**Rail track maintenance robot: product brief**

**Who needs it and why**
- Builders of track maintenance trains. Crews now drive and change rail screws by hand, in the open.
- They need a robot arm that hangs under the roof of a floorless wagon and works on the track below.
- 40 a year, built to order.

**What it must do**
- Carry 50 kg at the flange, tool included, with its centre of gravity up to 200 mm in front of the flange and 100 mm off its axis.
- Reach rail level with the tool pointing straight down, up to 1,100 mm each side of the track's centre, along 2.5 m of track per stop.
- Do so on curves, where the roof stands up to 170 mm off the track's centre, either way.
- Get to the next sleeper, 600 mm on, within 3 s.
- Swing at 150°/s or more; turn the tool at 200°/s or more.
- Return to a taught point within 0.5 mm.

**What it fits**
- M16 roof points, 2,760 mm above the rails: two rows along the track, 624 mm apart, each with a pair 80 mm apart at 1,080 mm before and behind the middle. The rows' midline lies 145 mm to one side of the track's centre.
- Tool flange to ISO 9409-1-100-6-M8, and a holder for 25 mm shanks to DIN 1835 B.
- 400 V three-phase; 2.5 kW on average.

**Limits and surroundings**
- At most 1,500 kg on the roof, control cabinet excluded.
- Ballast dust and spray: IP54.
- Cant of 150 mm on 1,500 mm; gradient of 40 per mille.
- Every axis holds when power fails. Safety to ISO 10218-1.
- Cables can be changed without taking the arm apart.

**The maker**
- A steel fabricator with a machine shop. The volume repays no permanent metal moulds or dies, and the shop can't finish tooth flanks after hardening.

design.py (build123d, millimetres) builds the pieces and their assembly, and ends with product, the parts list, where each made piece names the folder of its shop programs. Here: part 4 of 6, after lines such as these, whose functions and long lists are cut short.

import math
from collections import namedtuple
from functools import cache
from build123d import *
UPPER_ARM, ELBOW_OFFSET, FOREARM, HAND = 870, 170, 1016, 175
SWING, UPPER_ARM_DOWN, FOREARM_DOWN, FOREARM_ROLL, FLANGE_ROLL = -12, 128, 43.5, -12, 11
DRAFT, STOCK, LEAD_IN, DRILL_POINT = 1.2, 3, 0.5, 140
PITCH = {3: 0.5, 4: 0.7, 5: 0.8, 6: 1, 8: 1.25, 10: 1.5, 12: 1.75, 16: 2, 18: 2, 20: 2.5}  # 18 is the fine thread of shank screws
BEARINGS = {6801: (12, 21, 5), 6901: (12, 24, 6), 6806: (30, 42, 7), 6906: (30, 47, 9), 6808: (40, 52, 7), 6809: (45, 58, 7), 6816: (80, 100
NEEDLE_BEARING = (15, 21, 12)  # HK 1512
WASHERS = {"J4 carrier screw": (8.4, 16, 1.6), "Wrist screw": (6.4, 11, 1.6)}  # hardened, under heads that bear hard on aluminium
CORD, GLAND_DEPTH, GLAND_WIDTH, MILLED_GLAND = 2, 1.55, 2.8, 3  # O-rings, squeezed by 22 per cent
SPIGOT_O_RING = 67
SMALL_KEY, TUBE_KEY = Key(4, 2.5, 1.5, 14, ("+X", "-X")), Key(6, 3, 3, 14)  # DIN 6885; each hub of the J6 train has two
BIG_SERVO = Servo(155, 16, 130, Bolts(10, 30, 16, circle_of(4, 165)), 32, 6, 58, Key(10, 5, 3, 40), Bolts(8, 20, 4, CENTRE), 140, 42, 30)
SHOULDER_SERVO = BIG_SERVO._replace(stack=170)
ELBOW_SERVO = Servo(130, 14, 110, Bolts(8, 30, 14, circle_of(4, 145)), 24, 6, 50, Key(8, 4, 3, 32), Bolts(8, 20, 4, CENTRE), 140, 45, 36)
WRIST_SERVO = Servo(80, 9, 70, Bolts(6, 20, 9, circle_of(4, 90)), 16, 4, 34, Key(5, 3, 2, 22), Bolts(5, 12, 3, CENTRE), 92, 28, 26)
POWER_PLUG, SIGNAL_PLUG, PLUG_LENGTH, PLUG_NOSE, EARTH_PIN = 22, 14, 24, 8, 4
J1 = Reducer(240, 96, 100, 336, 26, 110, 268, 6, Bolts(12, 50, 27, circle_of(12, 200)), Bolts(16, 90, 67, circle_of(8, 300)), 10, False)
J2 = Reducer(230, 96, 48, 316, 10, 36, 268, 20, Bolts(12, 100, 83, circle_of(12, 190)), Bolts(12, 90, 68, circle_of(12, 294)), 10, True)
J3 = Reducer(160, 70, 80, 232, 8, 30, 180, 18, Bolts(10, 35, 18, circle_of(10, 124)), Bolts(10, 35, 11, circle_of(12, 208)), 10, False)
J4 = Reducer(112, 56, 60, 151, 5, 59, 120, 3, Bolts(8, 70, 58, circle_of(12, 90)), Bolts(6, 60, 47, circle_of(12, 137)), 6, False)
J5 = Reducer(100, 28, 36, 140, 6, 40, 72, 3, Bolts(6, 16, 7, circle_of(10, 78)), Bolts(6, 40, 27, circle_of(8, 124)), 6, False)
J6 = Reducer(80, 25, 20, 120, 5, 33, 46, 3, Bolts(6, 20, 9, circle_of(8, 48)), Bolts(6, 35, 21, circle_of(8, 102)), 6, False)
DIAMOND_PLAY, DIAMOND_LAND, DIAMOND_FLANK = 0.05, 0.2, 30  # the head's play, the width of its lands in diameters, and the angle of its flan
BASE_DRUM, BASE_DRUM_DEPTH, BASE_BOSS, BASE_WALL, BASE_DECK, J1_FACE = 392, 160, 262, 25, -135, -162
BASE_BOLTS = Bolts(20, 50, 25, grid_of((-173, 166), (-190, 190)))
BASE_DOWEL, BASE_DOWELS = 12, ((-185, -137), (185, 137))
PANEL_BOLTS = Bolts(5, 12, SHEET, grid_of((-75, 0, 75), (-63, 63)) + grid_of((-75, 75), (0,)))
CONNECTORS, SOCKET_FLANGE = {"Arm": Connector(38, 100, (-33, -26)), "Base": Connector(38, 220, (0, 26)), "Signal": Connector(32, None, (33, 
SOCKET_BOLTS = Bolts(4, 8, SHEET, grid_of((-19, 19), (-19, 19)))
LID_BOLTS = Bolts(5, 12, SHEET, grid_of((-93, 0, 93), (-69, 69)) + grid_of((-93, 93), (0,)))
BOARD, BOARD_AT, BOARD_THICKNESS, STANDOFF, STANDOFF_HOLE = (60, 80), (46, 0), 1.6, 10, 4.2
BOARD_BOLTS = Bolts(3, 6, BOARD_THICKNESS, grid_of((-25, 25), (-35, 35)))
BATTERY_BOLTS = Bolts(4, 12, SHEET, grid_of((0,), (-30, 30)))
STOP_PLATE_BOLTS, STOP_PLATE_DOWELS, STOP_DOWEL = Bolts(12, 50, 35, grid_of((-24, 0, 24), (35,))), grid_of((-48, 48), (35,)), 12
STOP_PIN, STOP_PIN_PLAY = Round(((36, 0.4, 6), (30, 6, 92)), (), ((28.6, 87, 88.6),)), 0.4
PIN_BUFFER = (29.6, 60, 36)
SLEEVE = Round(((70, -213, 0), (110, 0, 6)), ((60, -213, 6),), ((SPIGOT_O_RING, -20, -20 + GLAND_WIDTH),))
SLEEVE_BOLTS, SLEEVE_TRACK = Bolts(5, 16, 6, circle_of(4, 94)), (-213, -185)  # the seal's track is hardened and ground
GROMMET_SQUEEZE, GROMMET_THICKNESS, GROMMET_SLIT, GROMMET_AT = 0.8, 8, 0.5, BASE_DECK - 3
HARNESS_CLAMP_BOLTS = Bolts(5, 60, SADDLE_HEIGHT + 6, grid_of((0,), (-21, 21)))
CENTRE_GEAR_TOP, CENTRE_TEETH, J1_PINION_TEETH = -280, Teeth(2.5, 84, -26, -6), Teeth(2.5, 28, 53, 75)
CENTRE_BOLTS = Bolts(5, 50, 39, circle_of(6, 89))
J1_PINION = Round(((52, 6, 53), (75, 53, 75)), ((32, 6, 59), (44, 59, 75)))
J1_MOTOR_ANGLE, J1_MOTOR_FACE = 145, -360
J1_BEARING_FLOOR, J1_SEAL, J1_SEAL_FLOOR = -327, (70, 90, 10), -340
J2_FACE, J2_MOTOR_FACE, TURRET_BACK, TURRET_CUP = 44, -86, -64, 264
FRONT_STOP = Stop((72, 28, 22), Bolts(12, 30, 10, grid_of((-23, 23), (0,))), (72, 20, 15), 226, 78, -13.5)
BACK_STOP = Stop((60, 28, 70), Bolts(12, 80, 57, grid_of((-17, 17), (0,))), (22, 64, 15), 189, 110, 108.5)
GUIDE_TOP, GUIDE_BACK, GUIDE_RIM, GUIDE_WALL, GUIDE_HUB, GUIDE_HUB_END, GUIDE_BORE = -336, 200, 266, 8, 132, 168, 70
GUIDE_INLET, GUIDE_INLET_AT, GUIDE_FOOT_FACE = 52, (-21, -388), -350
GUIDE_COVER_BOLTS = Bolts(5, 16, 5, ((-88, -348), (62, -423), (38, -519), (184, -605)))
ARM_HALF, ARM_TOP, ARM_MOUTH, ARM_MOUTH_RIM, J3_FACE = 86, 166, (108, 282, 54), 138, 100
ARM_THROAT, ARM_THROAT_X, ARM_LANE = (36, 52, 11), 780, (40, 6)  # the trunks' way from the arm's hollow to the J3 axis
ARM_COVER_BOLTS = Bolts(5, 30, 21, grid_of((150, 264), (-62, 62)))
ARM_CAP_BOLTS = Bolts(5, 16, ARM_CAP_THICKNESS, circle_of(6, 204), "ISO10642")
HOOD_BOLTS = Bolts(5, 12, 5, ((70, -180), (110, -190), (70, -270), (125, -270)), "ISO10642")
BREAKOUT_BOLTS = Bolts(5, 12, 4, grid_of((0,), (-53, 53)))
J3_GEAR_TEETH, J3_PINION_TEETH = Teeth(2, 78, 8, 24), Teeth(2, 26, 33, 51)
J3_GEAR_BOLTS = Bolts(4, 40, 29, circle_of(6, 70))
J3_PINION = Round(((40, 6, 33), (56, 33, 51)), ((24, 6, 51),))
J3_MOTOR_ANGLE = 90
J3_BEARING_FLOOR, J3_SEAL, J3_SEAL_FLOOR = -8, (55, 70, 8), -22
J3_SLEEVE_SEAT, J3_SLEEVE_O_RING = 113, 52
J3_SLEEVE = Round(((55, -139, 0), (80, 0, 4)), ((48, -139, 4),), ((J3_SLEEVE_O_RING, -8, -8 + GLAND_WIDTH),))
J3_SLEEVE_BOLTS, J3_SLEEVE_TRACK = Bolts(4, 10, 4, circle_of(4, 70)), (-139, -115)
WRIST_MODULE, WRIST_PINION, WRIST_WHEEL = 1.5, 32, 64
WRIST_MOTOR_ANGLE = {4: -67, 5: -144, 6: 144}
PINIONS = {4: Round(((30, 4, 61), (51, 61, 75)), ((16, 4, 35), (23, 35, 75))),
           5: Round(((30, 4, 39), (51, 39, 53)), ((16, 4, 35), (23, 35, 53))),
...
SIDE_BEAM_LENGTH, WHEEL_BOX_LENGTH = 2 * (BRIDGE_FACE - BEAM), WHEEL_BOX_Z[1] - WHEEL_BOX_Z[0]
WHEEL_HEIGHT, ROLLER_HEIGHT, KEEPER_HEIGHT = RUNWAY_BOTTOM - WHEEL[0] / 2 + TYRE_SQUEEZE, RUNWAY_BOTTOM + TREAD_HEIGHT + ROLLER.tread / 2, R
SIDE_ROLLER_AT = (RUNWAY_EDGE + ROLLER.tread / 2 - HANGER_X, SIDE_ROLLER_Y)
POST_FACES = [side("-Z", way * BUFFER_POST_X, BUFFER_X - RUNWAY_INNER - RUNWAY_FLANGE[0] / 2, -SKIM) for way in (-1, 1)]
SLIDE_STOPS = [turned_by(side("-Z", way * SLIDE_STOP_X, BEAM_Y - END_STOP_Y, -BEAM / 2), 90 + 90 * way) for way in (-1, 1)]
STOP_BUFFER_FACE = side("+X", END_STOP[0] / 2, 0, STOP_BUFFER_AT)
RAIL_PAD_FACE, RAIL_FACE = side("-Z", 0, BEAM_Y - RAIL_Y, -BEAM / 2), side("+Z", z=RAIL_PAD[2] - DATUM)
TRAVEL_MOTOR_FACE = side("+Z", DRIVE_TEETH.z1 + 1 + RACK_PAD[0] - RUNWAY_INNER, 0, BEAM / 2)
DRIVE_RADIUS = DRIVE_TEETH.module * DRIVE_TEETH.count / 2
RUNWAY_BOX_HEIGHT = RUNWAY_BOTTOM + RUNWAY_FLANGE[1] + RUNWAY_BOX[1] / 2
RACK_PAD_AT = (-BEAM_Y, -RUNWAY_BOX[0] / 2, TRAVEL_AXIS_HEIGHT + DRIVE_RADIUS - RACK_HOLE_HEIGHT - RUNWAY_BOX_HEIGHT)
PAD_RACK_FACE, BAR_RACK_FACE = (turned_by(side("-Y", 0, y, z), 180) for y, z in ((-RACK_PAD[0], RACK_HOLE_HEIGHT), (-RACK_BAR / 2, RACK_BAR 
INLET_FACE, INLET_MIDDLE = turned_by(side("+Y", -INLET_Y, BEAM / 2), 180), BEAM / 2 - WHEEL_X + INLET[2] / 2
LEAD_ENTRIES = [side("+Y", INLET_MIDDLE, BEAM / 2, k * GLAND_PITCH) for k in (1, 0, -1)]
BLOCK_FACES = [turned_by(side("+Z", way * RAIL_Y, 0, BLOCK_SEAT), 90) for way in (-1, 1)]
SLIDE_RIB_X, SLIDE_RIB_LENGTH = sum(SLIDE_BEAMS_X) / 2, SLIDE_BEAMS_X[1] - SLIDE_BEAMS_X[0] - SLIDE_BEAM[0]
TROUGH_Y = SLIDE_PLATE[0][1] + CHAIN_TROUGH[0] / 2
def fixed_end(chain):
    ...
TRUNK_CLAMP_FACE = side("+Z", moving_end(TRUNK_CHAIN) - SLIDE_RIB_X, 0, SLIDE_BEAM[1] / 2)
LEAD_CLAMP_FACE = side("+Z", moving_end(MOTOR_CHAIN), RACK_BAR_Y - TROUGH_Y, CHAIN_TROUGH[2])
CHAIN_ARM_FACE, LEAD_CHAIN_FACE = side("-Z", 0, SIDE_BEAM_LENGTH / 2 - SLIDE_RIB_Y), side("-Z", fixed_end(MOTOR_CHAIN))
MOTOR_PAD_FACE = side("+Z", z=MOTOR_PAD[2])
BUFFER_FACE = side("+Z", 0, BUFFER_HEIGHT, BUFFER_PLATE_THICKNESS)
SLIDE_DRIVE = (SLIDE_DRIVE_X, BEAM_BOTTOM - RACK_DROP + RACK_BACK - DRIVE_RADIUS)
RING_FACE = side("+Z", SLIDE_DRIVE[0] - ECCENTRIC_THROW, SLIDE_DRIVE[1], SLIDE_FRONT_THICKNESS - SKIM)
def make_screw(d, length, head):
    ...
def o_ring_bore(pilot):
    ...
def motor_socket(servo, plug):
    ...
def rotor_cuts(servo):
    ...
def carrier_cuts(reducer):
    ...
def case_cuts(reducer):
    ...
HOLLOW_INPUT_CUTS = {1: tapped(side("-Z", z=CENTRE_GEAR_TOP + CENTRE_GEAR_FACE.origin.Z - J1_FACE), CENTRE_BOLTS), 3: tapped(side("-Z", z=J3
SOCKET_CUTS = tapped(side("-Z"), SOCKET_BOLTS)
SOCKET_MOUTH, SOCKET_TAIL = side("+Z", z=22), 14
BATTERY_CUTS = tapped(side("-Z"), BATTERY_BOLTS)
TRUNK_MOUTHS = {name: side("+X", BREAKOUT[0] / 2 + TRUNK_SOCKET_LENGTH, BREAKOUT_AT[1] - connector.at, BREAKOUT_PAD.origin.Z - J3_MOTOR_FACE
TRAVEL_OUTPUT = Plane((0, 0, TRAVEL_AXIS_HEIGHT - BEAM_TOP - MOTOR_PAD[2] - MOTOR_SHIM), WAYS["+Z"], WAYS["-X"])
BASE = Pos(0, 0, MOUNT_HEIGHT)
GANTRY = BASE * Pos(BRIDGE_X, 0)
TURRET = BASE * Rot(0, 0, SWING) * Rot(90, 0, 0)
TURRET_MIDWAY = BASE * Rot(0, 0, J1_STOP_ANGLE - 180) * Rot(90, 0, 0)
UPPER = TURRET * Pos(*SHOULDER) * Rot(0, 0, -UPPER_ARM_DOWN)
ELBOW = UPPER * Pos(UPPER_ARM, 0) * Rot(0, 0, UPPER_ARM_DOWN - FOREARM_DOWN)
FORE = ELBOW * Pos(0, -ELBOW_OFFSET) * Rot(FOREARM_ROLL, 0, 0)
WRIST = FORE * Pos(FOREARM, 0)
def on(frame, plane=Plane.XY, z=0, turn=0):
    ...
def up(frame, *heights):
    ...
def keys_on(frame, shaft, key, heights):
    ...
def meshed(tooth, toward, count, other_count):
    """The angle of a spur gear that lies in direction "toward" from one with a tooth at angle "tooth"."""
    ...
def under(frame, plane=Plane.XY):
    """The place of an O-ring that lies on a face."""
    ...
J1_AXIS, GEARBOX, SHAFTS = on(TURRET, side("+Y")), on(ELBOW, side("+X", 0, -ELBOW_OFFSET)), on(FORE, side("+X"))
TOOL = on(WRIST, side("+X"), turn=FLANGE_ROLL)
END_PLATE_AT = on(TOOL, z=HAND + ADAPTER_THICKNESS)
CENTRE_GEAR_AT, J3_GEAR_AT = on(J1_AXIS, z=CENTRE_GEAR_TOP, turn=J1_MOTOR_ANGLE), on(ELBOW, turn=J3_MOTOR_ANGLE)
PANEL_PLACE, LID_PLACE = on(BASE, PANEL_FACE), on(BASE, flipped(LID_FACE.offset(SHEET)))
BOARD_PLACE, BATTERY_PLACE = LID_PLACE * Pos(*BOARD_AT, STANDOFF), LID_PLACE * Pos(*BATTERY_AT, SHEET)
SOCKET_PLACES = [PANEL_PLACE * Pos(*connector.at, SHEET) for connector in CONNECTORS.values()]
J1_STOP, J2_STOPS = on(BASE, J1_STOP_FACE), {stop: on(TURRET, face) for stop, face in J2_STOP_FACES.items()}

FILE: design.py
HARNESS_CLAMPS = {"turret": on(TURRET, GUIDE_CLAMP_FACE), "upper arm": on(UPPER, ARM_CLAMP_FACE), "elbow": on(ELBOW, ELBOW_CLAMP_FACE)}
BREAKOUT_PLACE, IDLER_PIN_AT = on(ELBOW, BREAKOUT_PAD), WRIST * Pos(IDLER_X, 0)

# Each long shaft stands with a tooth of its bevel gear in the middle of the mesh; the other gears follow from these.
SHAFT_TURN = {4: FOREARM_ROLL, 5: FOREARM_ROLL - 90, 6: FOREARM_ROLL + 90}
SHAFT = {axis: on(GEARBOX, turn=turn) for axis, turn in SHAFT_TURN.items()}
CROSS_TURN = 180 + 180 / J6_BEVEL.count
IDLER_TURN = meshed(CROSS_TURN, 0, SPUR_TEETH.count, SPUR_TEETH.count)
LAY_TURN = meshed(IDLER_TURN, 0, SPUR_TEETH.count, SPUR_TEETH.count)
CROSS, IDLE, LAY = (on(WRIST, side("+Z", x), turn=turn) for x, turn in ((0, CROSS_TURN), (IDLER_X, IDLER_TURN), (LAY_X, LAY_TURN)))
J5_INPUT = on(WRIST, side("-Z"), turn=180 / J5_BEVEL.count)
J6_INPUT = on(WRIST, side("+X", LAY_X), turn=90 + 180 / J6_BEVEL.count - LAY_TURN)
BEVELS = {"J5 tube": (5, J5_BEVEL, on(SHAFT[5], side("-Z", z=FOREARM))), "J5 input": (5, J5_BEVEL, J5_INPUT), "J6 shaft": (6, J6_BEVEL, on(SHAFT[6], side("-Z", z=FOREARM))),
          "cross shaft": (6, J6_BEVEL, CROSS), "lay shaft": (6, J6_BEVEL, LAY), "J6 input": (6, J6_BEVEL, J6_INPUT)}

PINION_AXES = (1, 3, 4, 5, 6)
SERVOS = {1: BIG_SERVO, 2: SHOULDER_SERVO, 3: ELBOW_SERVO, 4: WRIST_SERVO, 5: WRIST_SERVO, 6: WRIST_SERVO}
MOTOR = {1: on(TURRET, flipped(J1_MOTOR_PLANE)), 2: on(TURRET, flipped(J2_MOTOR_PLANE)), 3: on(ELBOW, flipped(J3_MOTOR_PLANE), turn=90),
         **{axis: on(ELBOW, flipped(wrist_motor_plane(axis)), turn=turn) for axis, turn in {4: 180, 5: 180, 6: -90}.items()}}
ROTOR = {1: on(MOTOR[1], turn=meshed(J1_MOTOR_ANGLE, J1_MOTOR_ANGLE, CENTRE_TEETH.count, J1_PINION_TEETH.count)), 2: MOTOR[2],
         3: on(ELBOW, flipped(J3_MOTOR_PLANE), turn=meshed(J3_MOTOR_ANGLE, J3_MOTOR_ANGLE, J3_GEAR_TEETH.count, J3_PINION_TEETH.count)),
         **{axis: on(ELBOW, flipped(wrist_motor_plane(axis)), turn=meshed(SHAFT_TURN[axis], angle, WRIST_WHEEL, WRIST_PINION)) for axis, angle in WRIST_MOTOR_ANGLE.items()}}
REDUCERS = {1: J1, 2: J2, 3: J3, 4: J4, 5: J5, 6: J6}
CARRIER = {1: on(BASE, z=J1_FACE), 2: on(UPPER, z=J2_FACE), 3: on(UPPER, flipped(ARM_J3_FACE)), 4: on(GEARBOX, side("-Z", z=J4_FACE)), 5: on(WRIST, side("-Z", z=J5_FACE)), 6: on(TOOL, z=J6_FACE)}
CASE = {1: on(TURRET, J1_CASE_FACE, J1.seat), 2: on(TURRET, J2_CASE_FACE, J2.seat), 3: on(ELBOW, J3_CASE_FACE, J3.seat),
        4: on(FORE, FOREARM_ROOT_FACE, J4.seat), 5: on(WRIST, J5_CASE_FACE, J5.seat), 6: on(WRIST, J6_CASE_FACE, J6.seat)}

ENDS = [GANTRY, GANTRY * Rot(0, 0, 180)]
RUNWAYS = [GANTRY * Pos(0, -BRIDGE_AT) * Rot(0, 0, turn) * Pos(0, RUNWAY_INNER) for turn in (90, -90)]
RUNWAY_FLANGES = [at * Pos(0, RUNWAY_FLANGE[0] / 2, RUNWAY_BOTTOM) for at in RUNWAYS]
RUNWAY_BEAMS = [at * Pos(0, RUNWAY_BOX[0] / 2, RUNWAY_BOX_HEIGHT) for at in RUNWAYS]
CROSS_BEAMS = [end * Pos(0, -BEAM_Y, BEAM_BOTTOM + BEAM / 2) for end in ENDS]
SIDE_BEAMS = [end * Pos(WHEEL_X, 0, BEAM_BOTTOM + BEAM / 2) * Rot(0, 0, 90) for end in ENDS]
FASCIAS = [on(end, side("-Y", 0, -BRIDGE_FACE)) for end in ENDS]
HANGERS = [end * Pos(HANGER_X, y, BEAM_TOP) for end in ENDS for y in (-BEAM_Y, BEAM_Y)]
HANGER_SIDES = list(zip(HANGERS, (-1, 1, -1, 1)))
GUIDE_LUGS = [on(at, side("+Z" if way > 0 else "-Z", z=GUIDE_LUG_HEIGHT - BEAM_TOP + HANGER[2] * (way < 0))) for at, way in HANGER_SIDES]
ROLLERS, KEEPERS = ([on(at, side("-X", z=z - BEAM_TOP)) for at in HANGERS] for z in (ROLLER_HEIGHT, KEEPER_HEIGHT))
ROLLERS += [on(at, side("-Z", SIDE_ROLLER_AT[0], way * SIDE_ROLLER_Y, GUIDE_LUG_HEIGHT - BEAM_TOP)) for at, way in HANGER_SIDES]
WHEEL_BOXES = [end * Pos(WHEEL_X, way * (FASCIA_Y + WHEEL_BOX[1] / 2)) for end in ENDS for way in (-1, 1)]
WHEELS = [on(at, side("+X", z=WHEEL_HEIGHT)) for at in WHEEL_BOXES]
RUNNERS = (("roller", "Roller", ROLLERS), ("keeper", "Keeper roller", KEEPERS), ("wheel", "Counter wheel", WHEELS))
RACK_BAR_AT = GANTRY * Pos(0, RACK_BAR_Y, BEAM_BOTTOM - RACK_BAR)
RACK_PAD_PLACE = RUNWAY_BEAMS[0] * Pos(*RACK_PAD_AT)
RACKS = [on(RACK_PAD_PLACE, PAD_RACK_FACE), on(RACK_BAR_AT, BAR_RACK_FACE)]
RAIL_PADS = [on(at, RAIL_PAD_FACE) for at in CROSS_BEAMS]
RAILS = [on(at, RAIL_FACE) for at in RAIL_PADS]
SLIDE_BEAMS = [GANTRY * Pos(x, 0, SLIDE_TOP) * Rot(0, 0, 90) for x in SLIDE_BEAMS_X]
SLIDE_RIBS = [GANTRY * Pos(SLIDE_RIB_X, 0, SLIDE_TOP + SLIDE_BEAM[1] / 2) * Rot(turn, 0, 0) * Pos(0, -SLIDE_RIB_Y) for turn in (0, 180)]

BLOCKS = [on(at, face) for at in SLIDE_BEAMS for face in BLOCK_FACES]
SLIDE_FRONT_AT = on(GANTRY, side("-Y", 0, SLIDE_PLATE[0][1]))
MOTOR_PAD_AT = on(CROSS_BEAMS[0], TRAVEL_MOTOR_FACE)
MOTOR_SEAT = on(MOTOR_PAD_AT, MOTOR_PAD_FACE)
TRAVEL_MOTOR, SLIDE_MOTOR = on(MOTOR_SEAT, z=MOTOR_SHIM), GANTRY * Pos(SLIDE_DRIVE[0], SLIDE_PLATE[0][1] - RING_FACE.origin.Z, SLIDE_DRIVE[1])
DRIVES = [on(TRAVEL_MOTOR, TRAVEL_OUTPUT), on(SLIDE_MOTOR, side("+Y"), turn=-90 - math.degrees(SLIDE_DRIVE_X / DRIVE_RADIUS))]
BRIDGE_BOX = on(SIDE_BEAMS[1], INLET_FACE)
BUFFER_POSTS, STOPS = [on(at, face) for at in RUNWAY_FLANGES for face in POST_FACES], [on(CROSS_BEAMS[1], face) for face in SLIDE_STOPS[::-1]]
CHAINS = {"Trunk chain": TRUNK_CHAIN, "Motor chain": MOTOR_CHAIN, "Encoder chain": ENCODER_CHAIN}
CHAIN_ARM_AT = GANTRY * Pos(fixed_end(TRUNK_CHAIN), -SIDE_BEAM_LENGTH / 2, TRUNK_CHAIN.bend[2] + TRUNK_CHAIN.radius - TRUNK_CHAIN.height / 2) * Rot(0, 180, 0)
CHAIN_TROUGH_AT = GANTRY * Pos(0, TROUGH_Y, MOTOR_CHAIN.bend[2] - MOTOR_CHAIN.radius - MOTOR_CHAIN.height / 2 - CHAIN_TROUGH[2])
TRUNK_CLAMP_AT, LEAD_CLAMP_AT = on(SLIDE_RIBS[0], TRUNK_CLAMP_FACE), on(CHAIN_TROUGH_AT, LEAD_CLAMP_FACE)
BUFFER_PLATES = [at * Pos(way * BUFFER_X, 0, FASCIA_THICKNESS) for at in FASCIAS for way in (-1, 1)]


def carrier_screws(axis, body):
    reducer = REDUCERS[axis]
    return body, reducer.carrier_bolts, [on(CARRIER[axis], side("-Z" if reducer.rear_bolted else "+Z"))]


def case_screws(axis, body):
    reducer = REDUCERS[axis]
    return body, reducer.case_bolts, [on(CASE[axis], side("-Z" if reducer.rear_bolted else "+Z", z=-reducer.seat))]


CARRIER_BODY = {1: "slide", 2: "upper arm", 3: "upper arm", 4: "elbow", 5: "wrist", 6: "flange"}
CARRIER_LINK = {1: "Base", 2: "Upper arm", 3: "Upper arm", 4: "Elbow nose", 5: "Wrist cheek", 6: "Tool flange"}
CASE_BODY = {1: "turret", 2: "turret", 3: "elbow", 4: "forearm", 5: "forearm", 6: "wrist"}
MOTOR_BODY = {axis: "turret" if axis < 3 else "elbow" for axis in SERVOS}
MOTOR_NAME = {1: "Turret motor", 2: "Shoulder motor", 3: "Elbow motor", 4: "Wrist motor", 5: "Wrist motor", 6: "Wrist motor"}

# Sets of screws: the body, the screws and their joint faces, which look toward the heads.
# Cap screws are of class 12.9, and all screws go in with medium-strength threadlocker. It also seals the threads of the wrist motors'
# and the nose's screws, which end in the gearbox. The nose's two faces and the reducers' carriers are bedded in flange sealant.
# Heads on aluminium get less than the class's torque: M6 11 Nm (10 kN), M8 18 Nm (13 kN), M8 on its washer at the J4 carrier 31 Nm (22 kN).
# That keeps the seats under 170 MPa on A356 and under 230 MPa on 6061. Heads on nylon get 1 Nm.
SCREWS = {
    **{f"J{axis} carrier screw": carrier_screws(axis, body) for axis, body in CARRIER_BODY.items()},
    **{f"J{axis} case screw": case_screws(axis, body) for axis, body in CASE_BODY.items()},
    **{f"J{axis} motor screw": (MOTOR_BODY[axis], servo.bolts, [on(MOTOR[axis], side("-Z"))]) for axis, servo in SERVOS.items()},
    **{f"J{axis} pinion screw": (f"J{axis} rotor", servo.end_screw, up(ROTOR[axis], servo.tip)) for axis, servo in SERVOS.items() if axis in PINION_AXES},
    "Runway stop screw": ("roof", BUFFER_POST_BOLTS, BUFFER_POSTS),
    "Runway rack screw": ("roof", RACK_BOLTS, RACKS[:1]),
    "Buffer screw": ("bridge", BUFFER_BOLTS, BUFFER_PLATES),
    "Bridge stop screw": ("bridge", END_STOP_BOLTS, STOPS),
    "Bridge rack screw": ("bridge", RACK_BOLTS, RACKS[1:]),
    "Rail screw": ("bridge", RAIL_BOLTS, RAILS),
    "Travel motor screw": ("bridge", TRAVEL_MOTOR_BOLTS, [MOTOR_SEAT]),
    "Bridge box screw": ("bridge", INLET_BOLTS, [BRIDGE_BOX]),
    "Trunk chain screw": ("bridge", TRUNK_CHAIN.bolts, [on(CHAIN_ARM_AT, CHAIN_ARM_FACE)]),
    "Lead chain screw": ("bridge", MOTOR_CHAIN.bolts, [on(RACK_BAR_AT, LEAD_CHAIN_FACE)]),
    "Block screw": ("slide", BLOCK_BOLTS, BLOCKS),
    "Slide motor screw": ("slide", SLIDE_MOTOR_BOLTS, [on(SLIDE_MOTOR, side("-Y"))]),
    "Lead clamp screw": ("slide", MOTOR_CHAIN.bolts, [LEAD_CLAMP_AT]),
    "Trunk clamp screw": ("slide", TRUNK_CHAIN.bolts, [TRUNK_CLAMP_AT]),
    "Base bolt": ("slide", BASE_BOLTS, [on(BASE, side("-Z"))]),
    "Panel screw": ("slide", PANEL_BOLTS, [PANEL_PLACE]),
    "Socket screw": ("slide", SOCKET_BOLTS, [on(at, side("-Z")) for at in SOCKET_PLACES]),
    "Lid screw": ("slide", LID_BOLTS, [on(BASE, LID_FACE)]),
    "Board screw": ("slide", BOARD_BOLTS, [BOARD_PLACE]),
    "Battery screw": ("slide", BATTERY_BOLTS, [on(BATTERY_PLACE, side("-Z"))]),
    "Sleeve screw": ("slide", SLEEVE_BOLTS, up(BASE, BASE_DECK)),
    "Stop plate screw": ("slide", STOP_PLATE_BOLTS, [J1_STOP]),
    "Centre gear screw": ("J1 gear", CENTRE_BOLTS, [on(CENTRE_GEAR_AT, CENTRE_GEAR_FACE)]),
    "J2 stop screw": ("turret", FRONT_STOP.bolts, [J2_STOPS[FRONT_STOP]]),
    "Back stop screw": ("turret", BACK_STOP.bolts, [J2_STOPS[BACK_STOP]]),
    **{name: (body, HARNESS_CLAMP_BOLTS, [at]) for name, (body, at) in zip(("Guide clamp screw", "Arm clamp screw", "Elbow clamp screw"), HARNESS_CLAMPS.items())},
    "Guide screw": ("turret", GUIDE_BOLTS_BELOW, [on(TURRET, GUIDE_FACE)]),
    "Guide cover screw": ("turret", GUIDE_COVER_BOLTS, up(TURRET, GUIDE_RIM)),
    "Arm cover screw": ("upper arm", ARM_COVER_BOLTS, up(UPPER, ARM_MOUTH_RIM)),
    "Arm cap screw": ("upper arm", ARM_CAP_BOLTS, [on(UPPER, ARM_CAP_FACE)]),
    "Shield screw": ("elbow", HOOD_BOLTS, [on(ELBOW, HOOD_FACE)]),
    "Breakout screw": ("elbow", BREAKOUT_BOLTS, [BREAKOUT_PLACE]),
    "J3 sleeve screw": ("upper arm", J3_SLEEVE_BOLTS, [on(UPPER, J3_SLEEVE_FACE)]),
    "J3 gear screw": ("J3 gear", J3_GEAR_BOLTS, [on(J3_GEAR_AT, J3_GEAR_FACE)]),
    "Nose screw": ("elbow", NOSE_BOLTS, [on(ELBOW, NOSE_FACE)]),
    "Wrist screw": ("forearm", WRIST_BOLTS, [on(WRIST, HEAD_FACE)]),
    "Gear cover screw": ("wrist", GEAR_COVER_BOLTS, [on(WRIST, GEAR_COVER_FACE)]),
    "Cheek screw": ("wrist", CHEEK_BOLTS, [on(WRIST, CHEEK_FACE)]),
    "Tool screw": ("flange", TOOL_BOLTS, up(TOOL, HAND)),
    "End piece screw": ("flange", END_PIECE_BOLTS, [on(END_PLATE_AT, side("-Z", z=END_PLATE_THICKNESS))]),
}
PAINTED_SCREWS = ("Guide cover screw", "Arm cover screw", "Arm cap screw", "Shield screw", "Gear cover screw")

# Bearings: number, place, then the body and piece that hold the inner ring, and those that hold the outer ring.
BEARING_SEATS = {
    "centre gear": (6822, on(J1_AXIS, z=J1_BEARING_FLOOR), ("J1 gear", "Centre gear"), ("turret", "Turret")),
    "J3 gear": (6816, on(ELBOW, z=J3_BEARING_FLOOR), ("J3 gear", "J3 gear"), ("elbow", "Elbow housing")),
    "J4 rear": (6809, on(GEARBOX, z=J4_TUBE.outer[2][1]), ("J4 tube", "J4 tube"), ("elbow", "Elbow nose")),
    "J4 front": (6809, on(GEARBOX, z=J4_TUBE.outer[2][1] + BEARINGS[6809][2]), ("J4 tube", "J4 tube"), ("elbow", "Elbow nose")),
    "J5 rear": (6806, on(GEARBOX, z=J4_TUBE.inner[0][1]), ("J5 tube", "J5 tube"), ("J4 tube", "J4 tube")),
    "J5 middle": (6906, on(SHAFTS, z=CARTRIDGE.inner[2][1]), ("J5 tube", "J5 tube"), ("forearm", "Bevel cartridge")),
    "J5 front": (6906, on(SHAFTS, z=CARTRIDGE.inner[2][1] + BEARINGS[6906][2]), ("J5 tube", "J5 tube"), ("forearm", "Bevel cartridge")),
    "J6 rear": (6801, on(GEARBOX, z=J5_TUBE.bore_grooves[0][2]), ("J6 shaft", "J6 shaft"), ("J5 tube", "J5 tube")),
    "cross lower": (6901, on(CROSS, z=LOWER_BEARING), ("cross shaft", "Gear shaft"), ("forearm", "Wrist housing")),
    "cross upper": (6901, on(CROSS, z=UPPER_BEARING), ("cross shaft", "Gear shaft"), ("forearm", "Wrist housing")),
    "lay lower": (6901, on(LAY, z=LOWER_BEARING), ("lay shaft", "Gear shaft"), ("wrist", "Wrist yoke")),
    "lay upper": (6901, on(LAY, z=UPPER_BEARING), ("lay shaft", "Gear shaft"), ("wrist", "Wrist yoke")),
    "yoke": (6808, on(WRIST, z=YOKE_BEARING), ("forearm", "Wrist housing"), ("wrist", "Wrist yoke")),
}


def drive_copies(axis):
    """The motor and the reducer of one axis, as (body, piece, places)."""
    servo, reducer, motor, body = SERVOS[axis], REDUCERS[axis], MOTOR_NAME[axis], MOTOR_BODY[axis]
    return [
        *((body, f"{motor} {part}", [MOTOR[axis]]) for part in ("stator", "brake", "encoder")),
        (f"J{axis} rotor", f"{motor} rotor", [ROTOR[axis]]),
        (body, f"{motor} O-ring", [under(MOTOR[axis], side("-Z"))]),
        (body, "Power plug", [on(MOTOR[axis], motor_socket(servo, POWER_PLUG))]),
        (body, "Encoder plug", [on(MOTOR[axis], motor_socket(servo, SIGNAL_PLUG))]),
        (CASE_BODY[axis], f"J{axis} reducer case", [CASE[axis]]),
        (CASE_BODY[axis], f"J{axis} O-ring", [under(CASE[axis], side("+Z", z=-reducer.seat))]),
        (CARRIER_BODY[axis], f"J{axis} reducer carrier", [CARRIER[axis]]),
        (CARRIER_BODY[axis], f"J{axis} dowel", [CARRIER[axis] * Pos(*dowel_spot(reducer)[0], -reducer.dowel)]),
    ]


COPIES = [
    ("roof", "Runway flange", RUNWAY_FLANGES),
    ("roof", "Runway beam", RUNWAY_BEAMS),
    ("roof", "Runway tie", [GANTRY * Pos(0, way * RUNWAY_TIE_X - BRIDGE_AT, RUNWAY_BOX_HEIGHT) for way in (-1, 1)]),
    ("roof", "Rack pad", [RACK_PAD_PLACE]),
    ("roof", "Rack", RACKS[:1]),
    ("roof", "Buffer post", BUFFER_POSTS),
    ("bridge", "End stop", STOPS),
    ("bridge", "Stop buffer", [on(at, STOP_BUFFER_FACE) for at in STOPS]),
    ("bridge", "Cross beam", CROSS_BEAMS),
    ("bridge", "Side beam", SIDE_BEAMS),
    ("bridge", "Rail pad", RAIL_PADS),
    ("bridge", "Chain arm", [CHAIN_ARM_AT]),
    *(("bridge", name, [GANTRY * Pos(*chain.bend)]) for name, chain in CHAINS.items()),
    ("bridge", "Fascia", FASCIAS),
    ("bridge", "Fascia rim", [at * Pos(way * FASCIA_RIM_X, BEAM_BOTTOM + BEAM / 2, FASCIA_THICKNESS) for at in FASCIAS for way in (-1, 1)]),
    ("bridge", "Doubler", [on(at, z=FASCIA_THICKNESS) for at in FASCIAS]),
    ("bridge", "Buffer plate", BUFFER_PLATES),
    ("bridge", "Buffer washer", [at * Pos(*spot, BUFFER_PLATE_THICKNESS) for at in BUFFER_PLATES for spot in BUFFER_BOLTS.spots]),
    ("bridge", "Buffer", [on(at, BUFFER_FACE) for at in BUFFER_PLATES]),
    ("bridge", "Hanger", [on(at, side("+X")) for at in HANGERS]),
    ("bridge", "Hanger rib", [on(at, side("-Y", HANGER[2], y + HANGER_RIB_THICKNESS / 2)) for at in HANGERS for y in HANGER_RIBS_Y]),
    ("bridge", "Guide lug", GUIDE_LUGS),
    ("bridge", "Roller stud", ROLLERS),
    ("bridge", "Keeper stud", KEEPERS),
    *(("bridge", piece, [on(at, side("-Z", z=-HANGER[2])) for at in places]) for piece, places in (("Roller nut", ROLLERS), ("Keeper nut", KEEPERS))),
    ("bridge", "Wheel box", [on(at, Plane((0, 0, sum(WHEEL_BOX_Z) / 2), WAYS["+Z"], WAYS["+Y"])) for at in WHEEL_BOXES]),
    ("bridge", "Wheel axle", WHEELS),
    ("bridge", "Circlip 25", [on(at, z=AXLE.grooves[0][1] + 0.05) for at in WHEELS]),
    ("bridge", "Rack bar", [RACK_BAR_AT]),
    ("bridge", "Rack", RACKS[1:]),
    *((body, "Rack dowel", [at * Pos(*spot, RACK_WIDTH - RACK_DOWEL[1]) for spot in RACK_DOWELS]) for body, at in zip(("roof", "bridge"), RACKS)),
    ("bridge", "Motor pad", [MOTOR_PAD_AT]),
    ("bridge", "Motor shim", [MOTOR_SEAT]),
    ("bridge", "Motor dowel", [MOTOR_SEAT * Pos(*at, TRAVEL_MOTOR_BOLTS.grip - MOTOR_DOWEL[1]) for at in MOTOR_DOWELS]),
    ("bridge", "Cable bush", [RACK_BAR_AT * Pos(x, 0) for x in LEAD_HOLES_X] + [on(CROSS_BEAMS[0], flipped(face)) for face in LEAD_ENTRIES]),
    ("bridge", "Rail", RAILS),
    ("bridge", "Travel gearmotor", [TRAVEL_MOTOR]),
    ("bridge", "Supply inlet", [BRIDGE_BOX]),
    *((f"{body} {k}", piece, [at]) for body, piece, places in RUNNERS for k, at in enumerate(places, 1)),
    ("travel pinion", "Travel output shaft", DRIVES[:1]),
    ("slide pinion", "Slide output shaft", DRIVES[1:]),
    *((body, piece, up(at, z)) for body, at in zip(("travel pinion", "slide pinion"), DRIVES) for piece, z in (("Drive pinion", 0), ("Circlip 32", DRIVE_PINION.inner[0][2]))),
    ("slide", "Slide plate", up(GANTRY, -STOCK)),
    ("slide", "Slide beam", SLIDE_BEAMS),
    ("slide", "Slide rib", SLIDE_RIBS),
    ("slide", "Chain trough", [CHAIN_TROUGH_AT]),
    ("slide", "Slide front", [SLIDE_FRONT_AT]),
    ("slide", "Eccentric ring", [on(SLIDE_FRONT_AT, RING_FACE, -RING_FACE.origin.Z)]),
    ("slide", "Loop wall", [on(GANTRY, side("-Y", 0, SLIDE_BEAM_ENDS[0]))]),
    ("slide", "Lead clamp", [LEAD_CLAMP_AT]),
    ("slide", "Trunk clamp", [TRUNK_CLAMP_AT]),
    ("slide", "Guide block", [on(at, side("-Z", z=GUIDE_HEIGHT)) for at in BLOCKS]),
    ("slide", "Slide gearmotor", [SLIDE_MOTOR]),
    ("slide", "Base", [BASE]),
    ("slide", "Base dowel", [BASE * Pos(*at, -BASE_DOWEL) for at in BASE_DOWELS]),
    ("slide", "Stop plate", [J1_STOP]),
    ("stop pin", "Stop pin", [J1_STOP]),
    ("stop pin", "Pin buffer", up(J1_STOP, STOP_PIN.grooves[0][1] - PIN_BUFFER[2])),
    ("stop pin", "Circlip 30", up(J1_STOP, STOP_PIN.grooves[0][1] + 0.05)),
    ("slide", "Stop dowel", [J1_STOP * Pos(*at, -STOP_DOWEL) for at in STOP_PLATE_DOWELS]),
    ("slide", "Cable sleeve", up(BASE, BASE_DECK)),
    ("slide", "Spigot O-ring", up(BASE, BASE_DECK + sum(SLEEVE.grooves[0][1:]) / 2)),
    ("slide", "Base O-ring", [BASE]),
    ("slide", "Panel O-ring", [PANEL_PLACE]),
    ("slide", "Lid O-ring", [on(BASE, LID_FACE)]),
    ("slide", "Harness grommet", [on(TURRET_MIDWAY, side("+Y"), GROMMET_AT)]),
    ("slide", "Connector panel", [PANEL_PLACE]),
    *(("slide", f"{name} socket", [at]) for name, at in zip(CONNECTORS, SOCKET_PLACES)),
    *(("slide", f"{name} plug", [on(at, SOCKET_MOUTH)]) for name, at in zip(CONNECTORS, SOCKET_PLACES)),
    ("slide", "Battery lid", [LID_PLACE]),
    ("slide", "Battery", [BATTERY_PLACE]),
    ("slide", "Standoff", [LID_PLACE * Pos(*at) for at in STANDOFFS_AT]),
    ("slide", "Battery board", [BOARD_PLACE]),
    ("turret", "Turret", [TURRET]),
    *(("turret", f"{name} block", [J2_STOPS[stop]]) for name, stop in (("Stop", FRONT_STOP), ("Back stop", BACK_STOP))),
    *(("turret", f"{name} pad", [on(J2_STOPS[stop], STOP_PAD_FACES[stop])]) for name, stop in (("Stop", FRONT_STOP), ("Back stop", BACK_STOP))),
    ("turret", "Stop dowel", [on(at, z=-STOP_DOWEL) for at in J2_STOPS.values()]),
    ("turret", "Sleeve seal", up(J1_AXIS, J1_SEAL_FLOOR)),
    *(("turret", piece, [on(TURRET, ports[k]) for ports in (J1_PORTS, J2_PORTS)]) for k, piece in enumerate(("Grease nipple", "Grease plug"))),
    ("turret", "Cable guide", [TURRET]),
    ("turret", "Edge bush", [TURRET * Pos(*GUIDE_INLET_AT, GUIDE_FLOOR)]),
    *((body, piece, [at]) for body, at in HARNESS_CLAMPS.items() for piece in ("Clamp saddle", "Clamp cap")),
    ("turret", "Guide cover", [TURRET]),
    ("J1 gear", "J1 reducer input", [on(J1_AXIS, z=J1_FACE, turn=J1_MOTOR_ANGLE)]),
    ("J1 gear", "Centre gear", [CENTRE_GEAR_AT]),
    *((f"J{axis} rotor", f"J{axis} pinion", [ROTOR[axis]]) for axis in PINION_AXES),
    ("J1 rotor", "J1 pinion washer", up(ROTOR[1], J1_PINION.inner[0][2])),
    *((f"J{axis} rotor", "Pinion washer", up(ROTOR[axis], shape.inner[0][2])) for axis, shape in PINIONS.items()),
    ("J2 rotor", "J2 reducer input", up(ROTOR[2], J2_FACE - J2_MOTOR_FACE)),
    ("J3 rotor", "J3 pinion washer", up(ROTOR[3], J3_PINION.inner[0][2])),
    ("J3 gear", "J3 reducer input", up(J3_GEAR_AT, J3_FACE)),
    ("J3 gear", "J3 gear", [J3_GEAR_AT]),
    ("upper arm", "Upper arm", [UPPER]),
    ("upper arm", "Window grommet", [on(UPPER, flipped(ARM_WINDOW_FACE))]),
    ("upper arm", "Fairlead", [UPPER * Pos(ARM_THROAT_X, 0, J3_SLEEVE_SEAT)]),
    ("upper arm", "J3 sleeve", [on(UPPER, J3_SLEEVE_FACE)]),
    ("upper arm", "J3 sleeve O-ring", [on(UPPER, J3_SLEEVE_FACE, sum(J3_SLEEVE.grooves[0][1:]) / 2)]),
    ("upper arm", "Arm cover", [UPPER]),

    ("upper arm", "Arm cap", up(UPPER, ARM_TOP)),
    ("elbow", "Elbow housing", [ELBOW]),
    ("elbow", "Motor shield", [on(ELBOW, HOOD_FACE)]),
    ("elbow", "Elbow nose", [GEARBOX]),
    *(("elbow", piece, [on(ELBOW, ports[k]) for ports in (J3_PORTS, GEARBOX_PORTS)]) for k, piece in enumerate(("Grease nipple", "Grease plug"))),
    ("elbow", "Harness breakout", [BREAKOUT_PLACE]),
    ("elbow", "Nose plug", [on(GEARBOX, NOSE_PORT_FACE)]),
    *(("elbow", f"{name.capitalize()} plug", [on(BREAKOUT_PLACE, mouth)]) for name, mouth in TRUNK_MOUTHS.items()),
    ("elbow", "J3 sleeve seal", up(ELBOW, J3_SEAL_FLOOR)),
    ("J4 tube", "J4 tube", [SHAFT[4]]),
    ("J4 tube", "J4 reducer input", [on(SHAFT[4], side("-Z", z=J4_FACE))]),
    ("J4 tube", "Key 6", keys_on(SHAFT[4], J4_TUBE.outer[-1][0], TUBE_KEY, J4_KEYS)),
    ("J4 tube", "Circlip 45", up(SHAFT[4], J4_TUBE.grooves[0][1])),
    ("J5 tube", "J5 tube", [SHAFT[5]]),
    ("J5 tube", "Needle bearing", up(SHAFT[5], *J6_NEEDLES)),
    ("J5 tube", "Needle spacer", [SHAFT[5]]),
    ("J5 tube", "Snap ring 21", up(SHAFT[5], J5_TUBE.bore_grooves[0][1] + 0.05)),
    ("J5 tube", "J5 wheel", [SHAFT[5]]),
    *((body, f"J{axis} bevel", [at]) for body, (axis, _, at) in BEVELS.items()),
    *((body, f"J{axis} shim", up(at, teeth.z1 - SHIM, teeth.z0)) for body, (axis, teeth, at) in BEVELS.items()),
    ("J5 tube", "Key 6", keys_on(SHAFT[5], J5_TUBE.outer[-1][0], TUBE_KEY, J5_KEYS)),
    ("J5 tube", "Circlip 30", up(SHAFT[5], *(z + 0.05 for _, z, _ in J5_TUBE.grooves))),
    ("J5 input", "J5 reducer input", up(J5_INPUT, -J5_FACE)),
    ("J5 input", "Key 6", keys_on(J5_INPUT, J5_TUBE.outer[-1][0], TUBE_KEY, [(J5_BEVEL.z0 + J5_BEVEL.z1) / 2])),
    ("J5 input", "Circlip 30", up(J5_INPUT, J5_BEVEL.z0 - 1.55)),
    ("J6 shaft", "J6 shaft", [SHAFT[6]]),
    ("J6 shaft", "J6 wheel", [SHAFT[6]]),
    ("J6 shaft", "Key 4", keys_on(SHAFT[6], J6_SHAFT.outer[-1][0], SMALL_KEY, J6_KEYS)),
    ("J6 shaft", "Circlip 12", up(SHAFT[6], *(z + 0.05 for _, z, _ in J6_SHAFT.grooves))),
    *((body, piece, up(at, z)) for body, at in (("cross shaft", CROSS), ("lay shaft", LAY))
      for piece, z in (("Gear shaft", 0), ("Inner spacer", 0), ("Circlip 12", GEAR_SHAFT.grooves[0][1] + 0.05))),
    *((body, "Key 4", keys_on(at, GEAR_SHAFT.outer[0][0], SMALL_KEY, GEAR_SHAFT_KEYS)) for body, at in (("cross shaft", CROSS), ("lay shaft", LAY))),
    ("idler", "Idler", [IDLE]),
    ("idler", "Needle bearing", up(IDLE, SPUR_TEETH.z0)),
    ("J6 input", "J6 reducer input", up(J6_INPUT, J6_FACE - LAY_X)),
    ("J6 input", "Key 4", keys_on(J6_INPUT, J6_SHAFT.outer[-1][0], SMALL_KEY, GEAR_SHAFT_KEYS)),
    ("J6 input", "Circlip 12", up(J6_INPUT, GEAR_SHAFT.grooves[0][1] + 0.05)),
    ("forearm", "Forearm", [FORE]),
    ("forearm", "Bevel cartridge", [SHAFTS]),
    ("forearm", "Snap ring 47", up(SHAFTS, CARTRIDGE.bore_grooves[0][1])),
    ("forearm", "Tube seal", up(SHAFTS, CARTRIDGE.inner[0][2] - J5_TUBE_SEAL[2])),
    ("forearm", "Wrist dowel", [SHAFTS * Pos(*WRIST_DOWEL[0], FOREARM_END - 6)]),
    ("forearm", "Wrist housing", [WRIST]),
    ("forearm", "Seal sleeve", [WRIST]),
    ("forearm", "Grease plug", [on(WRIST, port) for port in HEAD_PORTS]),
    ("forearm", "Spigot O-ring", up(SHAFTS, sum(CARTRIDGE.grooves[0][1:]) / 2)),
    ("forearm", "Bearing spacer", [CROSS]),
    ("forearm", "Bore clip", up(CROSS, UPPER_BEARING + BEARINGS[6901][2])),
    ("wrist", "Wrist yoke", [WRIST]),
    ("wrist", "Sealing cap", [WRIST * Pos(LAY_X, 0, SEALING_CAP_SEAT - SEALING_CAP[1])]),
    ("wrist", "Grease plug", [on(WRIST, port) for port in YOKE_PORTS]),
    ("wrist", "Gear cover O-ring", [on(WRIST, GEAR_COVER_FACE)]),
    ("wrist", "Yoke seal", up(WRIST, YOKE_SEAL_FLOOR - YOKE_SEAL[2])),
    ("wrist", "Snap ring 52", up(WRIST, YOKE_RING_AT + 0.05)),
    ("wrist", "Idler pin", [IDLER_PIN_AT]),
    ("wrist", "Idler washer", up(IDLER_PIN_AT, IDLER_PIN.grooves[0][1] - IDLER_WASHER[2])),
    ("wrist", "Circlip 15", up(IDLER_PIN_AT, IDLER_PIN.grooves[0][1] + 0.05)),
    ("wrist", "Bearing spacer", [LAY]),
    ("wrist", "Bore clip", up(LAY, UPPER_BEARING + BEARINGS[6901][2])),
    ("wrist", "Gear cover", [on(WRIST, GEAR_COVER_FACE)]),
    ("wrist", "Wrist cheek", [WRIST]),
    ("wrist", "Cheek dowel", [WRIST * Pos(*at, CHEEK_Z[1] - 6) for at in CHEEK_DOWELS]),
    ("flange", "Tool flange", [TOOL]),
    ("flange", "Tool dowel", [TOOL * Pos(*TOOL_DOWEL_AT[0], HAND - TOOL_DOWEL)]),
    ("flange", "Centre dowel", up(TOOL, HAND)),
    ("flange", "Adapter plate", up(TOOL, HAND)),
    ("flange", "End plate", [END_PLATE_AT]),
    ("flange", "End piece", up(END_PLATE_AT, END_PLATE_THICKNESS)),
    ("flange", "Shank screw", [on(on(END_PLATE_AT, z=END_PLATE_THICKNESS), face) for face in LOCK_SCREW_FACES]),
    *(row for axis in SERVOS for row in drive_copies(axis)),
    *((holder[0], f"Bearing {number} {which}", [at]) for number, at, *holders in BEARING_SEATS.values() for which, holder in zip(("inner", "outer"), holders)),
    *((body, name, [face * Pos(x, y, bolts.grip) for face in faces for x, y in bolts.spots]) for name, (body, bolts, faces) in SCREWS.items()),
    *((body, name.replace("screw", "washer"), [faces[0] * Pos(x, y, bolts.grip - WASHERS[name][2]) for x, y in bolts.spots]) for name, (body, bolts, faces) in SCREWS.items() if name in WASHERS),
]


@cache
def copies(piece):
    """Name, body and place of each copy of a piece."""
    found = [(body, at) for body, name, places in COPIES if name == piece for at in places]
    return [(f"{piece}-{k + 1}", body, at) for k, (body, at) in enumerate(found)]


def placed(piece, shape):
    return [at * shape for _, _, at in copies(piece)]


def screws(piece):
    bolts = SCREWS[piece][1]
    return placed(piece, make_screw(bolts.d, bolts.length, bolts.head))


def every(piece, body=None):
    return [name for name, its_body, _ in copies(piece) if body in (None, its_body)]


def one(piece, body=None):
    return every(piece, body)[0]


def point(frame, x=0, y=0, z=0):
    return list((frame * Pos(x, y, z)).position)


def direction(frame, way="+Z"):
    return list((frame * Pos(*WAYS.get(way, way))).position - frame.position)


# ======== The pieces

YELLOW, BLACK, RED, GREY, BLUE_GREY = "#e6a800 paint", "#262626 paint", "#d8261c paint", "#c9c9cb paint", "#66788a paint"
IRON, CAST_ALLOY, ALLOY, WELDABLE, GEAR_STEEL, SHAFT_STEEL = "ductile iron", "aluminium A356", "aluminium 6061-T6", "structural steel S355", "case-hardening steel 16MnCr5", "alloy steel 42CrMo4"
TRACK_STEEL = "wear steel 450 HB"
MADE = {
    (IRON, BLACK): ["Base"],
    (IRON, YELLOW): ["Turret", "Upper arm"],
    (CAST_ALLOY, YELLOW): ["Cable guide", "Elbow housing", "Forearm", "Wrist housing", "Wrist yoke"],
    (ALLOY, YELLOW): ["Arm cap", "Motor shield", "Elbow nose", "Gear cover", "Wrist cheek", "End piece"],
    ("PA12", YELLOW): ["Guide cover", "Arm cover"],
    ("PA12", "black plastic"): ["Clamp saddle", "Clamp cap", "Fairlead"],
    ("mild steel S235", BLACK): ["Connector panel", "Battery lid"],
    ("rubber NBR", "black rubber"): ["Harness grommet", "Window grommet", "Stop pad", "Back stop pad"],
    ("FR4", "green"): ["Battery board"],
    (GEAR_STEEL, "steel"): ["Centre gear", "J1 pinion", "J3 gear", "J3 pinion", "J4 pinion", "J5 pinion", "J6 pinion", "J5 wheel", "J6 wheel", "J4 tube", "Gear shaft", "Idler", "Idler pin", "Seal sleeve", "Drive pinion"],
    (SHAFT_STEEL, "steel"): ["J5 tube", "J6 shaft"],
    (SHAFT_STEEL, "blackened steel"): ["Stop pin"],
    ("steel C45", "steel"): ["Bevel cartridge", "Bearing spacer", "Rack", "Needle spacer", "Inner spacer"],
    ("steel C45", "zinc steel"): ["Wheel axle", "Cable sleeve", "J3 sleeve"],
    ("steel C45", "blackened steel"): ["Tool flange", "Adapter plate", "Stop plate", "Eccentric ring"],
    ("stainless steel 304", "steel"): ["Motor shim"],
    ("steel C45", YELLOW): ["Stop block", "Back stop block"],
    (WELDABLE, YELLOW): ["End plate"],
    (TRACK_STEEL, GREY): ["Runway flange"],
    (WELDABLE, GREY): ["Runway beam", "Runway tie", "Rack pad", "Buffer post", "Loop wall"],
    (WELDABLE, RED): ["Cross beam", "Side beam", "Fascia", "Doubler", "Hanger", "Hanger rib", "Wheel box", "Rack bar", "Slide plate", "Slide beam", "Slide front", "Buffer plate", "End stop",
                      "Fascia rim", "Guide lug", "Rail pad", "Chain arm", "Slide rib", "Chain trough", "Motor pad"],
}
# Motors with the grams of stator, rotor, brake and encoder; reducers with their ratio and the grams of case, carrier and input.
SERVO_TITLE = "AC servo motor 400 V {} kW, {} Nm at standstill, {} rpm at most, 24 V brake {} Nm, absolute encoder, thermal protector, shaft seal"
MOTOR_UNITS = {
    "Turret motor": (SERVO_TITLE.format(4.5, 24, 4000, 35), (14500, 6000, 3500, 500)),
    "Shoulder motor": (SERVO_TITLE.format(5, 28, 4000, 60), (17000, 7000, 4500, 500)),
    "Elbow motor": (SERVO_TITLE.format(2.5, 12, 4000, 22), (8200, 3300, 2200, 400)),
    "Wrist motor": (SERVO_TITLE.format(1, 3.2, 4500, 4), (2200, 900, 600, 150)),
}
REDUCER_UNITS = {
    1: ("hollow cycloidal reducer 3100 Nm", 40, (25000, 26000, 3000)),
    2: ("cycloidal reducer 3100 Nm", 135, (10000, 29000, 900)),
    3: ("hollow cycloidal reducer 1250 Nm", 43, (4300, 8000, 1200)),
    4: ("hollow cycloidal reducer 270 Nm", 45, (3300, 3000, 500)),
    5: ("flat cycloidal reducer 240 Nm", 45, (2600, 1500, 400)),
    6: ("flat cycloidal reducer 160 Nm", 31, (1600, 900, 110)),
}
GEARMOTOR = "{} geared servo motor 400 V 0.75 kW 65 rpm 106 Nm, with brake, multi-turn absolute encoder and thermal protector"
PROFILE_GUIDE, TRACK_ROLLER = "linear guide size 30, rail with two flanged blocks", "eccentric stud track roller NUKRE {}"
CONNECTOR_TITLES = {"Arm": "shell 38, coding 100, 24 poles, 630 V 16 A", "Base": "shell 38, coding 220, 12 poles, 630 V 40 A", "Signal": "shell 32, screened, 52 poles, 50 V"}


def bought(name, finish="steel", material="steel C45", **more):
    return {"bought": name, "finish": finish, "material": material, **more}


def thread(male, d, pitch, z0, z1):
    return [{"male": male, "d": d, "pitch": pitch, "from": [0, 0, z0], "to": [0, 0, z1]}]


def stud(d, length):
    return thread(True, d, PITCH[d], 0, -length)


def piece_list():
    pieces = {name: {"folder": name.lower().replace(" ", "_"), "material": material, "finish": finish} for (material, finish), names in MADE.items() for name in names}
    for name, (body, bolts, _) in SCREWS.items():
        pieces[name] = {"bought": f"{bolts.head} M{bolts.d}x{bolts.length}", "finish": YELLOW if name in PAINTED_SCREWS else "zinc steel" if body in ("roof", "bridge") else "blackened steel"}
    for axis, servo in SERVOS.items():
        motor, reducer = MOTOR_NAME[axis], REDUCERS[axis]
        title, grams = MOTOR_UNITS[motor]
        for part, mass, finish in zip(("stator", "rotor", "brake", "encoder"), grams, (BLACK, "steel", BLACK, "#b01818 plastic")):
            pieces[f"{motor} {part}"] = bought(title, finish, grams=mass, threads=threads_of(rotor_cuts(servo)) if part == "rotor" else [])
        title, ratio, grams = REDUCER_UNITS[axis]
        for part, mass, cuts in zip(("case", "carrier", "input"), grams, (case_cuts(reducer), carrier_cuts(reducer), HOLLOW_INPUT_CUTS.get(axis, []))):
            pieces[f"J{axis} reducer {part}"] = bought(f"{title}, ratio {ratio}, sealed, with main bearings", "steel" if part == "input" else BLACK, SHAFT_STEEL, grams=mass, threads=threads_of(cuts))
        for name, pilot in ((motor, servo.pilot), (f"J{axis}", reducer.pilot)):
            pieces[f"{name} O-ring"] = {"bought": f"ORING {o_ring_bore(pilot)}x{CORD}"}
    for number, (bore, outside, width) in BEARINGS.items():
        for which in ("inner", "outer"):
            pieces[f"Bearing {number} {which}"] = bought(f"ball bearing {number}-2RS, {bore} x {outside} x {width}", material="bearing steel 100Cr6")
    for name, sizes in (("Sleeve seal", J1_SEAL), ("J3 sleeve seal", J3_SEAL), ("Tube seal", J5_TUBE_SEAL), ("Yoke seal", YOKE_SEAL)):
        pieces[name] = bought("radial lip seal {} x {} x {}".format(*sizes), "black rubber", "rubber FKM")
    for name, tyre, roller, nut in (("Roller", "Roller", ROLLER, "all-metal lock nut"), ("Keeper", "Keeper roller", KEEPER, "thin nut ISO 8675")):
        pieces[tyre] = bought(TRACK_ROLLER.format(roller.tread), material="bearing steel 100Cr6")
        pieces[f"{name} stud"] = pieces[tyre] | {"threads": thread(True, roller.thread, ROLLER_PITCH, 2 - HANGER[2], -roller.length)}
        pieces[f"{name} nut"] = bought(f"{nut} M{roller.thread}x{ROLLER_PITCH}", "zinc steel", threads=thread(False, roller.thread, ROLLER_PITCH, 0, roller.nut[1]))
    for (name, chain), grams in zip(CHAINS.items(), (700, 90, 50)):
        pieces[name] = bought(f"energy chain {chain.width} x {chain.height - 1}, radius {chain.radius}, with its fixed end's clamp", "black plastic", "PA6-GF30 V0", grams=grams)
    return pieces | {
        **{f"J{axis} dowel": bought(f"hardened diamond locating pin with collar {reducer.dowel} x {2 * reducer.dowel}, shank r6, head {reducer.dowel - DIAMOND_PLAY:g}", material="bearing steel 100Cr6")
           for axis, reducer in REDUCERS.items()},
        **{f"Circlip {d}": bought(f"circlip DIN 471 {d}", "blackened steel", "spring steel", flexible=True) for d in (12, 15, 25, 30, 32)},
        **{name: bought(f"snap ring without lugs, {size}", "blackened steel", "spring steel", flexible=True) for name, size in (("Circlip 45", "SW 45"), ("Snap ring 21", "SB 21"), ("Snap ring 47", "SB 47"), ("Snap ring 52", "SB 52"))},
        "Needle bearing": bought("drawn cup needle bearing HK 1512, {} x {} x {}".format(*NEEDLE_BEARING), material="bearing steel 100Cr6", grams=11),
        "Idler washer": bought("hardened thrust washer AS 1528", material="spring steel"),
        "Wrist washer": bought("small washer ISO 7092 300 HV, 6.4 x 11 x 1.6", "blackened steel"),
        "J4 carrier washer": bought("hardened washer ISO 7089 300 HV, 8.4 x 16 x 1.6", "blackened steel"),
        "Base dowel": {"bought": f"ISO2338 {BASE_DOWEL}x{2 * BASE_DOWEL}"},
        "Stop dowel": bought(f"hardened dowel ISO 8734 {STOP_DOWEL} x {2 * STOP_DOWEL}", material="bearing steel 100Cr6"),
        "Centre dowel": {"bought": "ISO2338 {}x{}".format(*CENTRE_DOWEL)},
        "Rack dowel": {"bought": "ISO2338 {}x{}".format(*RACK_DOWEL)},
        "Motor dowel": {"bought": "ISO2338 {}x{}".format(*MOTOR_DOWEL)},
        "Bore clip": bought("circlip DIN 472 24", "blackened steel", "spring steel", flexible=True),
        "Wrist dowel": {"bought": "ISO2338 6x12"},
        "Cheek dowel": {"bought": "ISO2338 6x12"},
        "Tool dowel": {"bought": f"ISO2338 {TOOL_DOWEL}x{TOOL_DOWEL_LENGTH}"},
        "Standoff": {"bought": f"STANDOFF M3x{STANDOFF}"},
        "Key 4": bought("parallel key DIN 6885 A 4 x 4 x 14"),
        "Key 6": bought("parallel key DIN 6885 A 6 x 6 x 14"),
        "J1 pinion washer": bought("shaft end washer 8.4 x 42 x 3"),
        "J3 pinion washer": bought("shaft end washer 8.4 x 30 x 3"),
        "Pinion washer": bought("shaft end washer 5.3 x 22 x 2"),
        "J5 bevel": bought("hardened and ground mitre bevel gear, module 2, 32 teeth, keyed bore 30", material=GEAR_STEEL),
        "J6 bevel": bought("hardened and ground mitre bevel gear, module 2, 18 teeth, keyed bore 12", material=GEAR_STEEL),
        **{f"J{axis} shim": bought("hardened shim ring {} x {} x {}, chosen from a set in steps of 0.02".format(*sizes), material="spring steel") for axis, sizes in BEVEL_SHIMS.items()},
        "Sealing cap": bought("rubber-coated sealing cap {} x {}".format(*SEALING_CAP), "black rubber", "rubber NBR"),
        "Grease nipple": bought("grease nipple DIN 71412 A M6", "zinc steel", threads=stud(6, 5.5)),
        "Grease plug": bought("sealing set screw M6 x 6, coated thread", "zinc steel", threads=stud(6, 6)),
        "Nose plug": bought("hexagon screw plug M6 with sealing collar", YELLOW, threads=stud(6, 6)),
        "Shank screw": bought("hardened clamping screw M18 x 2 x 20 for DIN 1835 B shanks", "blackened steel", SHAFT_STEEL, threads=stud(*LOCK_SCREW)),
        "Spigot O-ring": {"bought": f"ORING {SPIGOT_O_RING}x{CORD}"},
        "J3 sleeve O-ring": {"bought": f"ORING {J3_SLEEVE_O_RING}x{CORD}"},
        **{f"{name} O-ring": bought(f"O-ring, cord {CORD}, {outline.outer_wire().length:.0f} long, laid in its groove", "black rubber", "rubber NBR")
           for name, outline in (("Base", BASE_SEAL), ("Panel", PANEL_SEAL), ("Lid", LID_SEAL), ("Gear cover", GEAR_COVER_SEAL))},
        "Power plug": bought("keyed motor and brake plug 630 V 30 A", "black plastic", "PA6-GF30 V0", grams=45),
        "Encoder plug": bought("keyed encoder plug, 10 poles", "black plastic", "PA6-GF30 V0", grams=15),
        **{f"{name} socket": bought(f"keyed flange socket, {title}", BLACK, ALLOY, grams=140, threads=threads_of(SOCKET_CUTS)) for name, title in CONNECTOR_TITLES.items()},
        **{f"{name} plug": bought(f"keyed cable plug, {title}", BLACK, ALLOY, grams=110) for name, title in CONNECTOR_TITLES.items()},
        "Power trunk plug": bought("keyed cable plug, shell 30, 24 poles, 630 V 16 A", BLACK, ALLOY, grams=70),
        "Signal trunk plug": bought("keyed screened signal plug, shell 24, 32 poles, 50 V", BLACK, ALLOY, grams=45),
        "Battery": bought("battery box 6 V, four AA alkaline cells", "black plastic", "ABS", grams=150, threads=threads_of(BATTERY_CUTS)),
        "Supply inlet": bought("power inlet terminal box 360 x 110 x 110, IP66 630 V 40 A, with screening partition, split entry frame, M12 glands and earth stud", BLACK, ALLOY, grams=3500),
        "Harness breakout": bought("moulded cable breakout IP67, keyed sockets for power and signal to four leads each, screened apart", "black plastic", "PA6-GF30 V0", grams=380),
        "Travel gearmotor": bought(GEARMOTOR.format("helical"), BLUE_GREY, "cast iron", grams=17000),
        "Travel output shaft": bought(GEARMOTOR.format("helical"), grams=800),
        "Slide gearmotor": bought(GEARMOTOR.format("bevel"), BLUE_GREY, "cast iron", grams=18000),
        "Slide output shaft": bought(GEARMOTOR.format("bevel"), grams=800),
        "Counter wheel": bought("polyurethane wheel 160 x 70, plain bore 25", "#b08a30 plastic", "TPU", grams=1700),
        "Buffer": bought("polyurethane crane buffer 52 x 140, stud M12", "#d8261c plastic", "TPU", grams=400, threads=stud(BUFFER_STUD, BUFFER_STUD_LENGTH)),
        "Stop buffer": bought("polyurethane buffer 40 x 30, stud M8", "black plastic", "TPU", grams=60, threads=stud(STOP_BUFFER_STUD, BUFFER_STUD_LENGTH)),
        "Pin buffer": bought("polyurethane buffer sleeve 30 x 60 x 36, 95 Shore A", "black plastic", "TPU", grams=95),
        "Buffer washer": bought("large washer ISO 7093, 8.4 x 24 x 2", "zinc steel"),
        "Cable bush": bought("rubber cable grommet, bore 6, for a hole of 12", "black rubber", "rubber NBR"),
        "Edge bush": bought("rubber cable grommet, bore 46, for a hole of 52", "black rubber", "rubber NBR"),
        "Lead clamp": bought("moving end bracket for two energy chains of 20, with cable clamp", "black plastic", "PA6-GF30 V0"),
        "Trunk clamp": bought("moving end bracket for an energy chain of 80, with cable clamp", "black plastic", "PA6-GF30 V0"),
        "Rail": bought(PROFILE_GUIDE, material="bearing steel 100Cr6"),
        "Guide block": bought(PROFILE_GUIDE, material="bearing steel 100Cr6", grams=1100),
    }


def bearing(name):
    """The inner and the outer ring of one of the bearings."""
    number = BEARING_SEATS[name][0]
    index = [key for key, row in BEARING_SEATS.items() if row[0] == number].index(name) + 1
    return [f"Bearing {number} {which}-{index}" for which in ("inner", "outer")]


def motor_part(axis, part):
    return f"{MOTOR_NAME[axis]} {part}-{sum(MOTOR_NAME[k] == MOTOR_NAME[axis] for k in range(1, axis + 1))}"
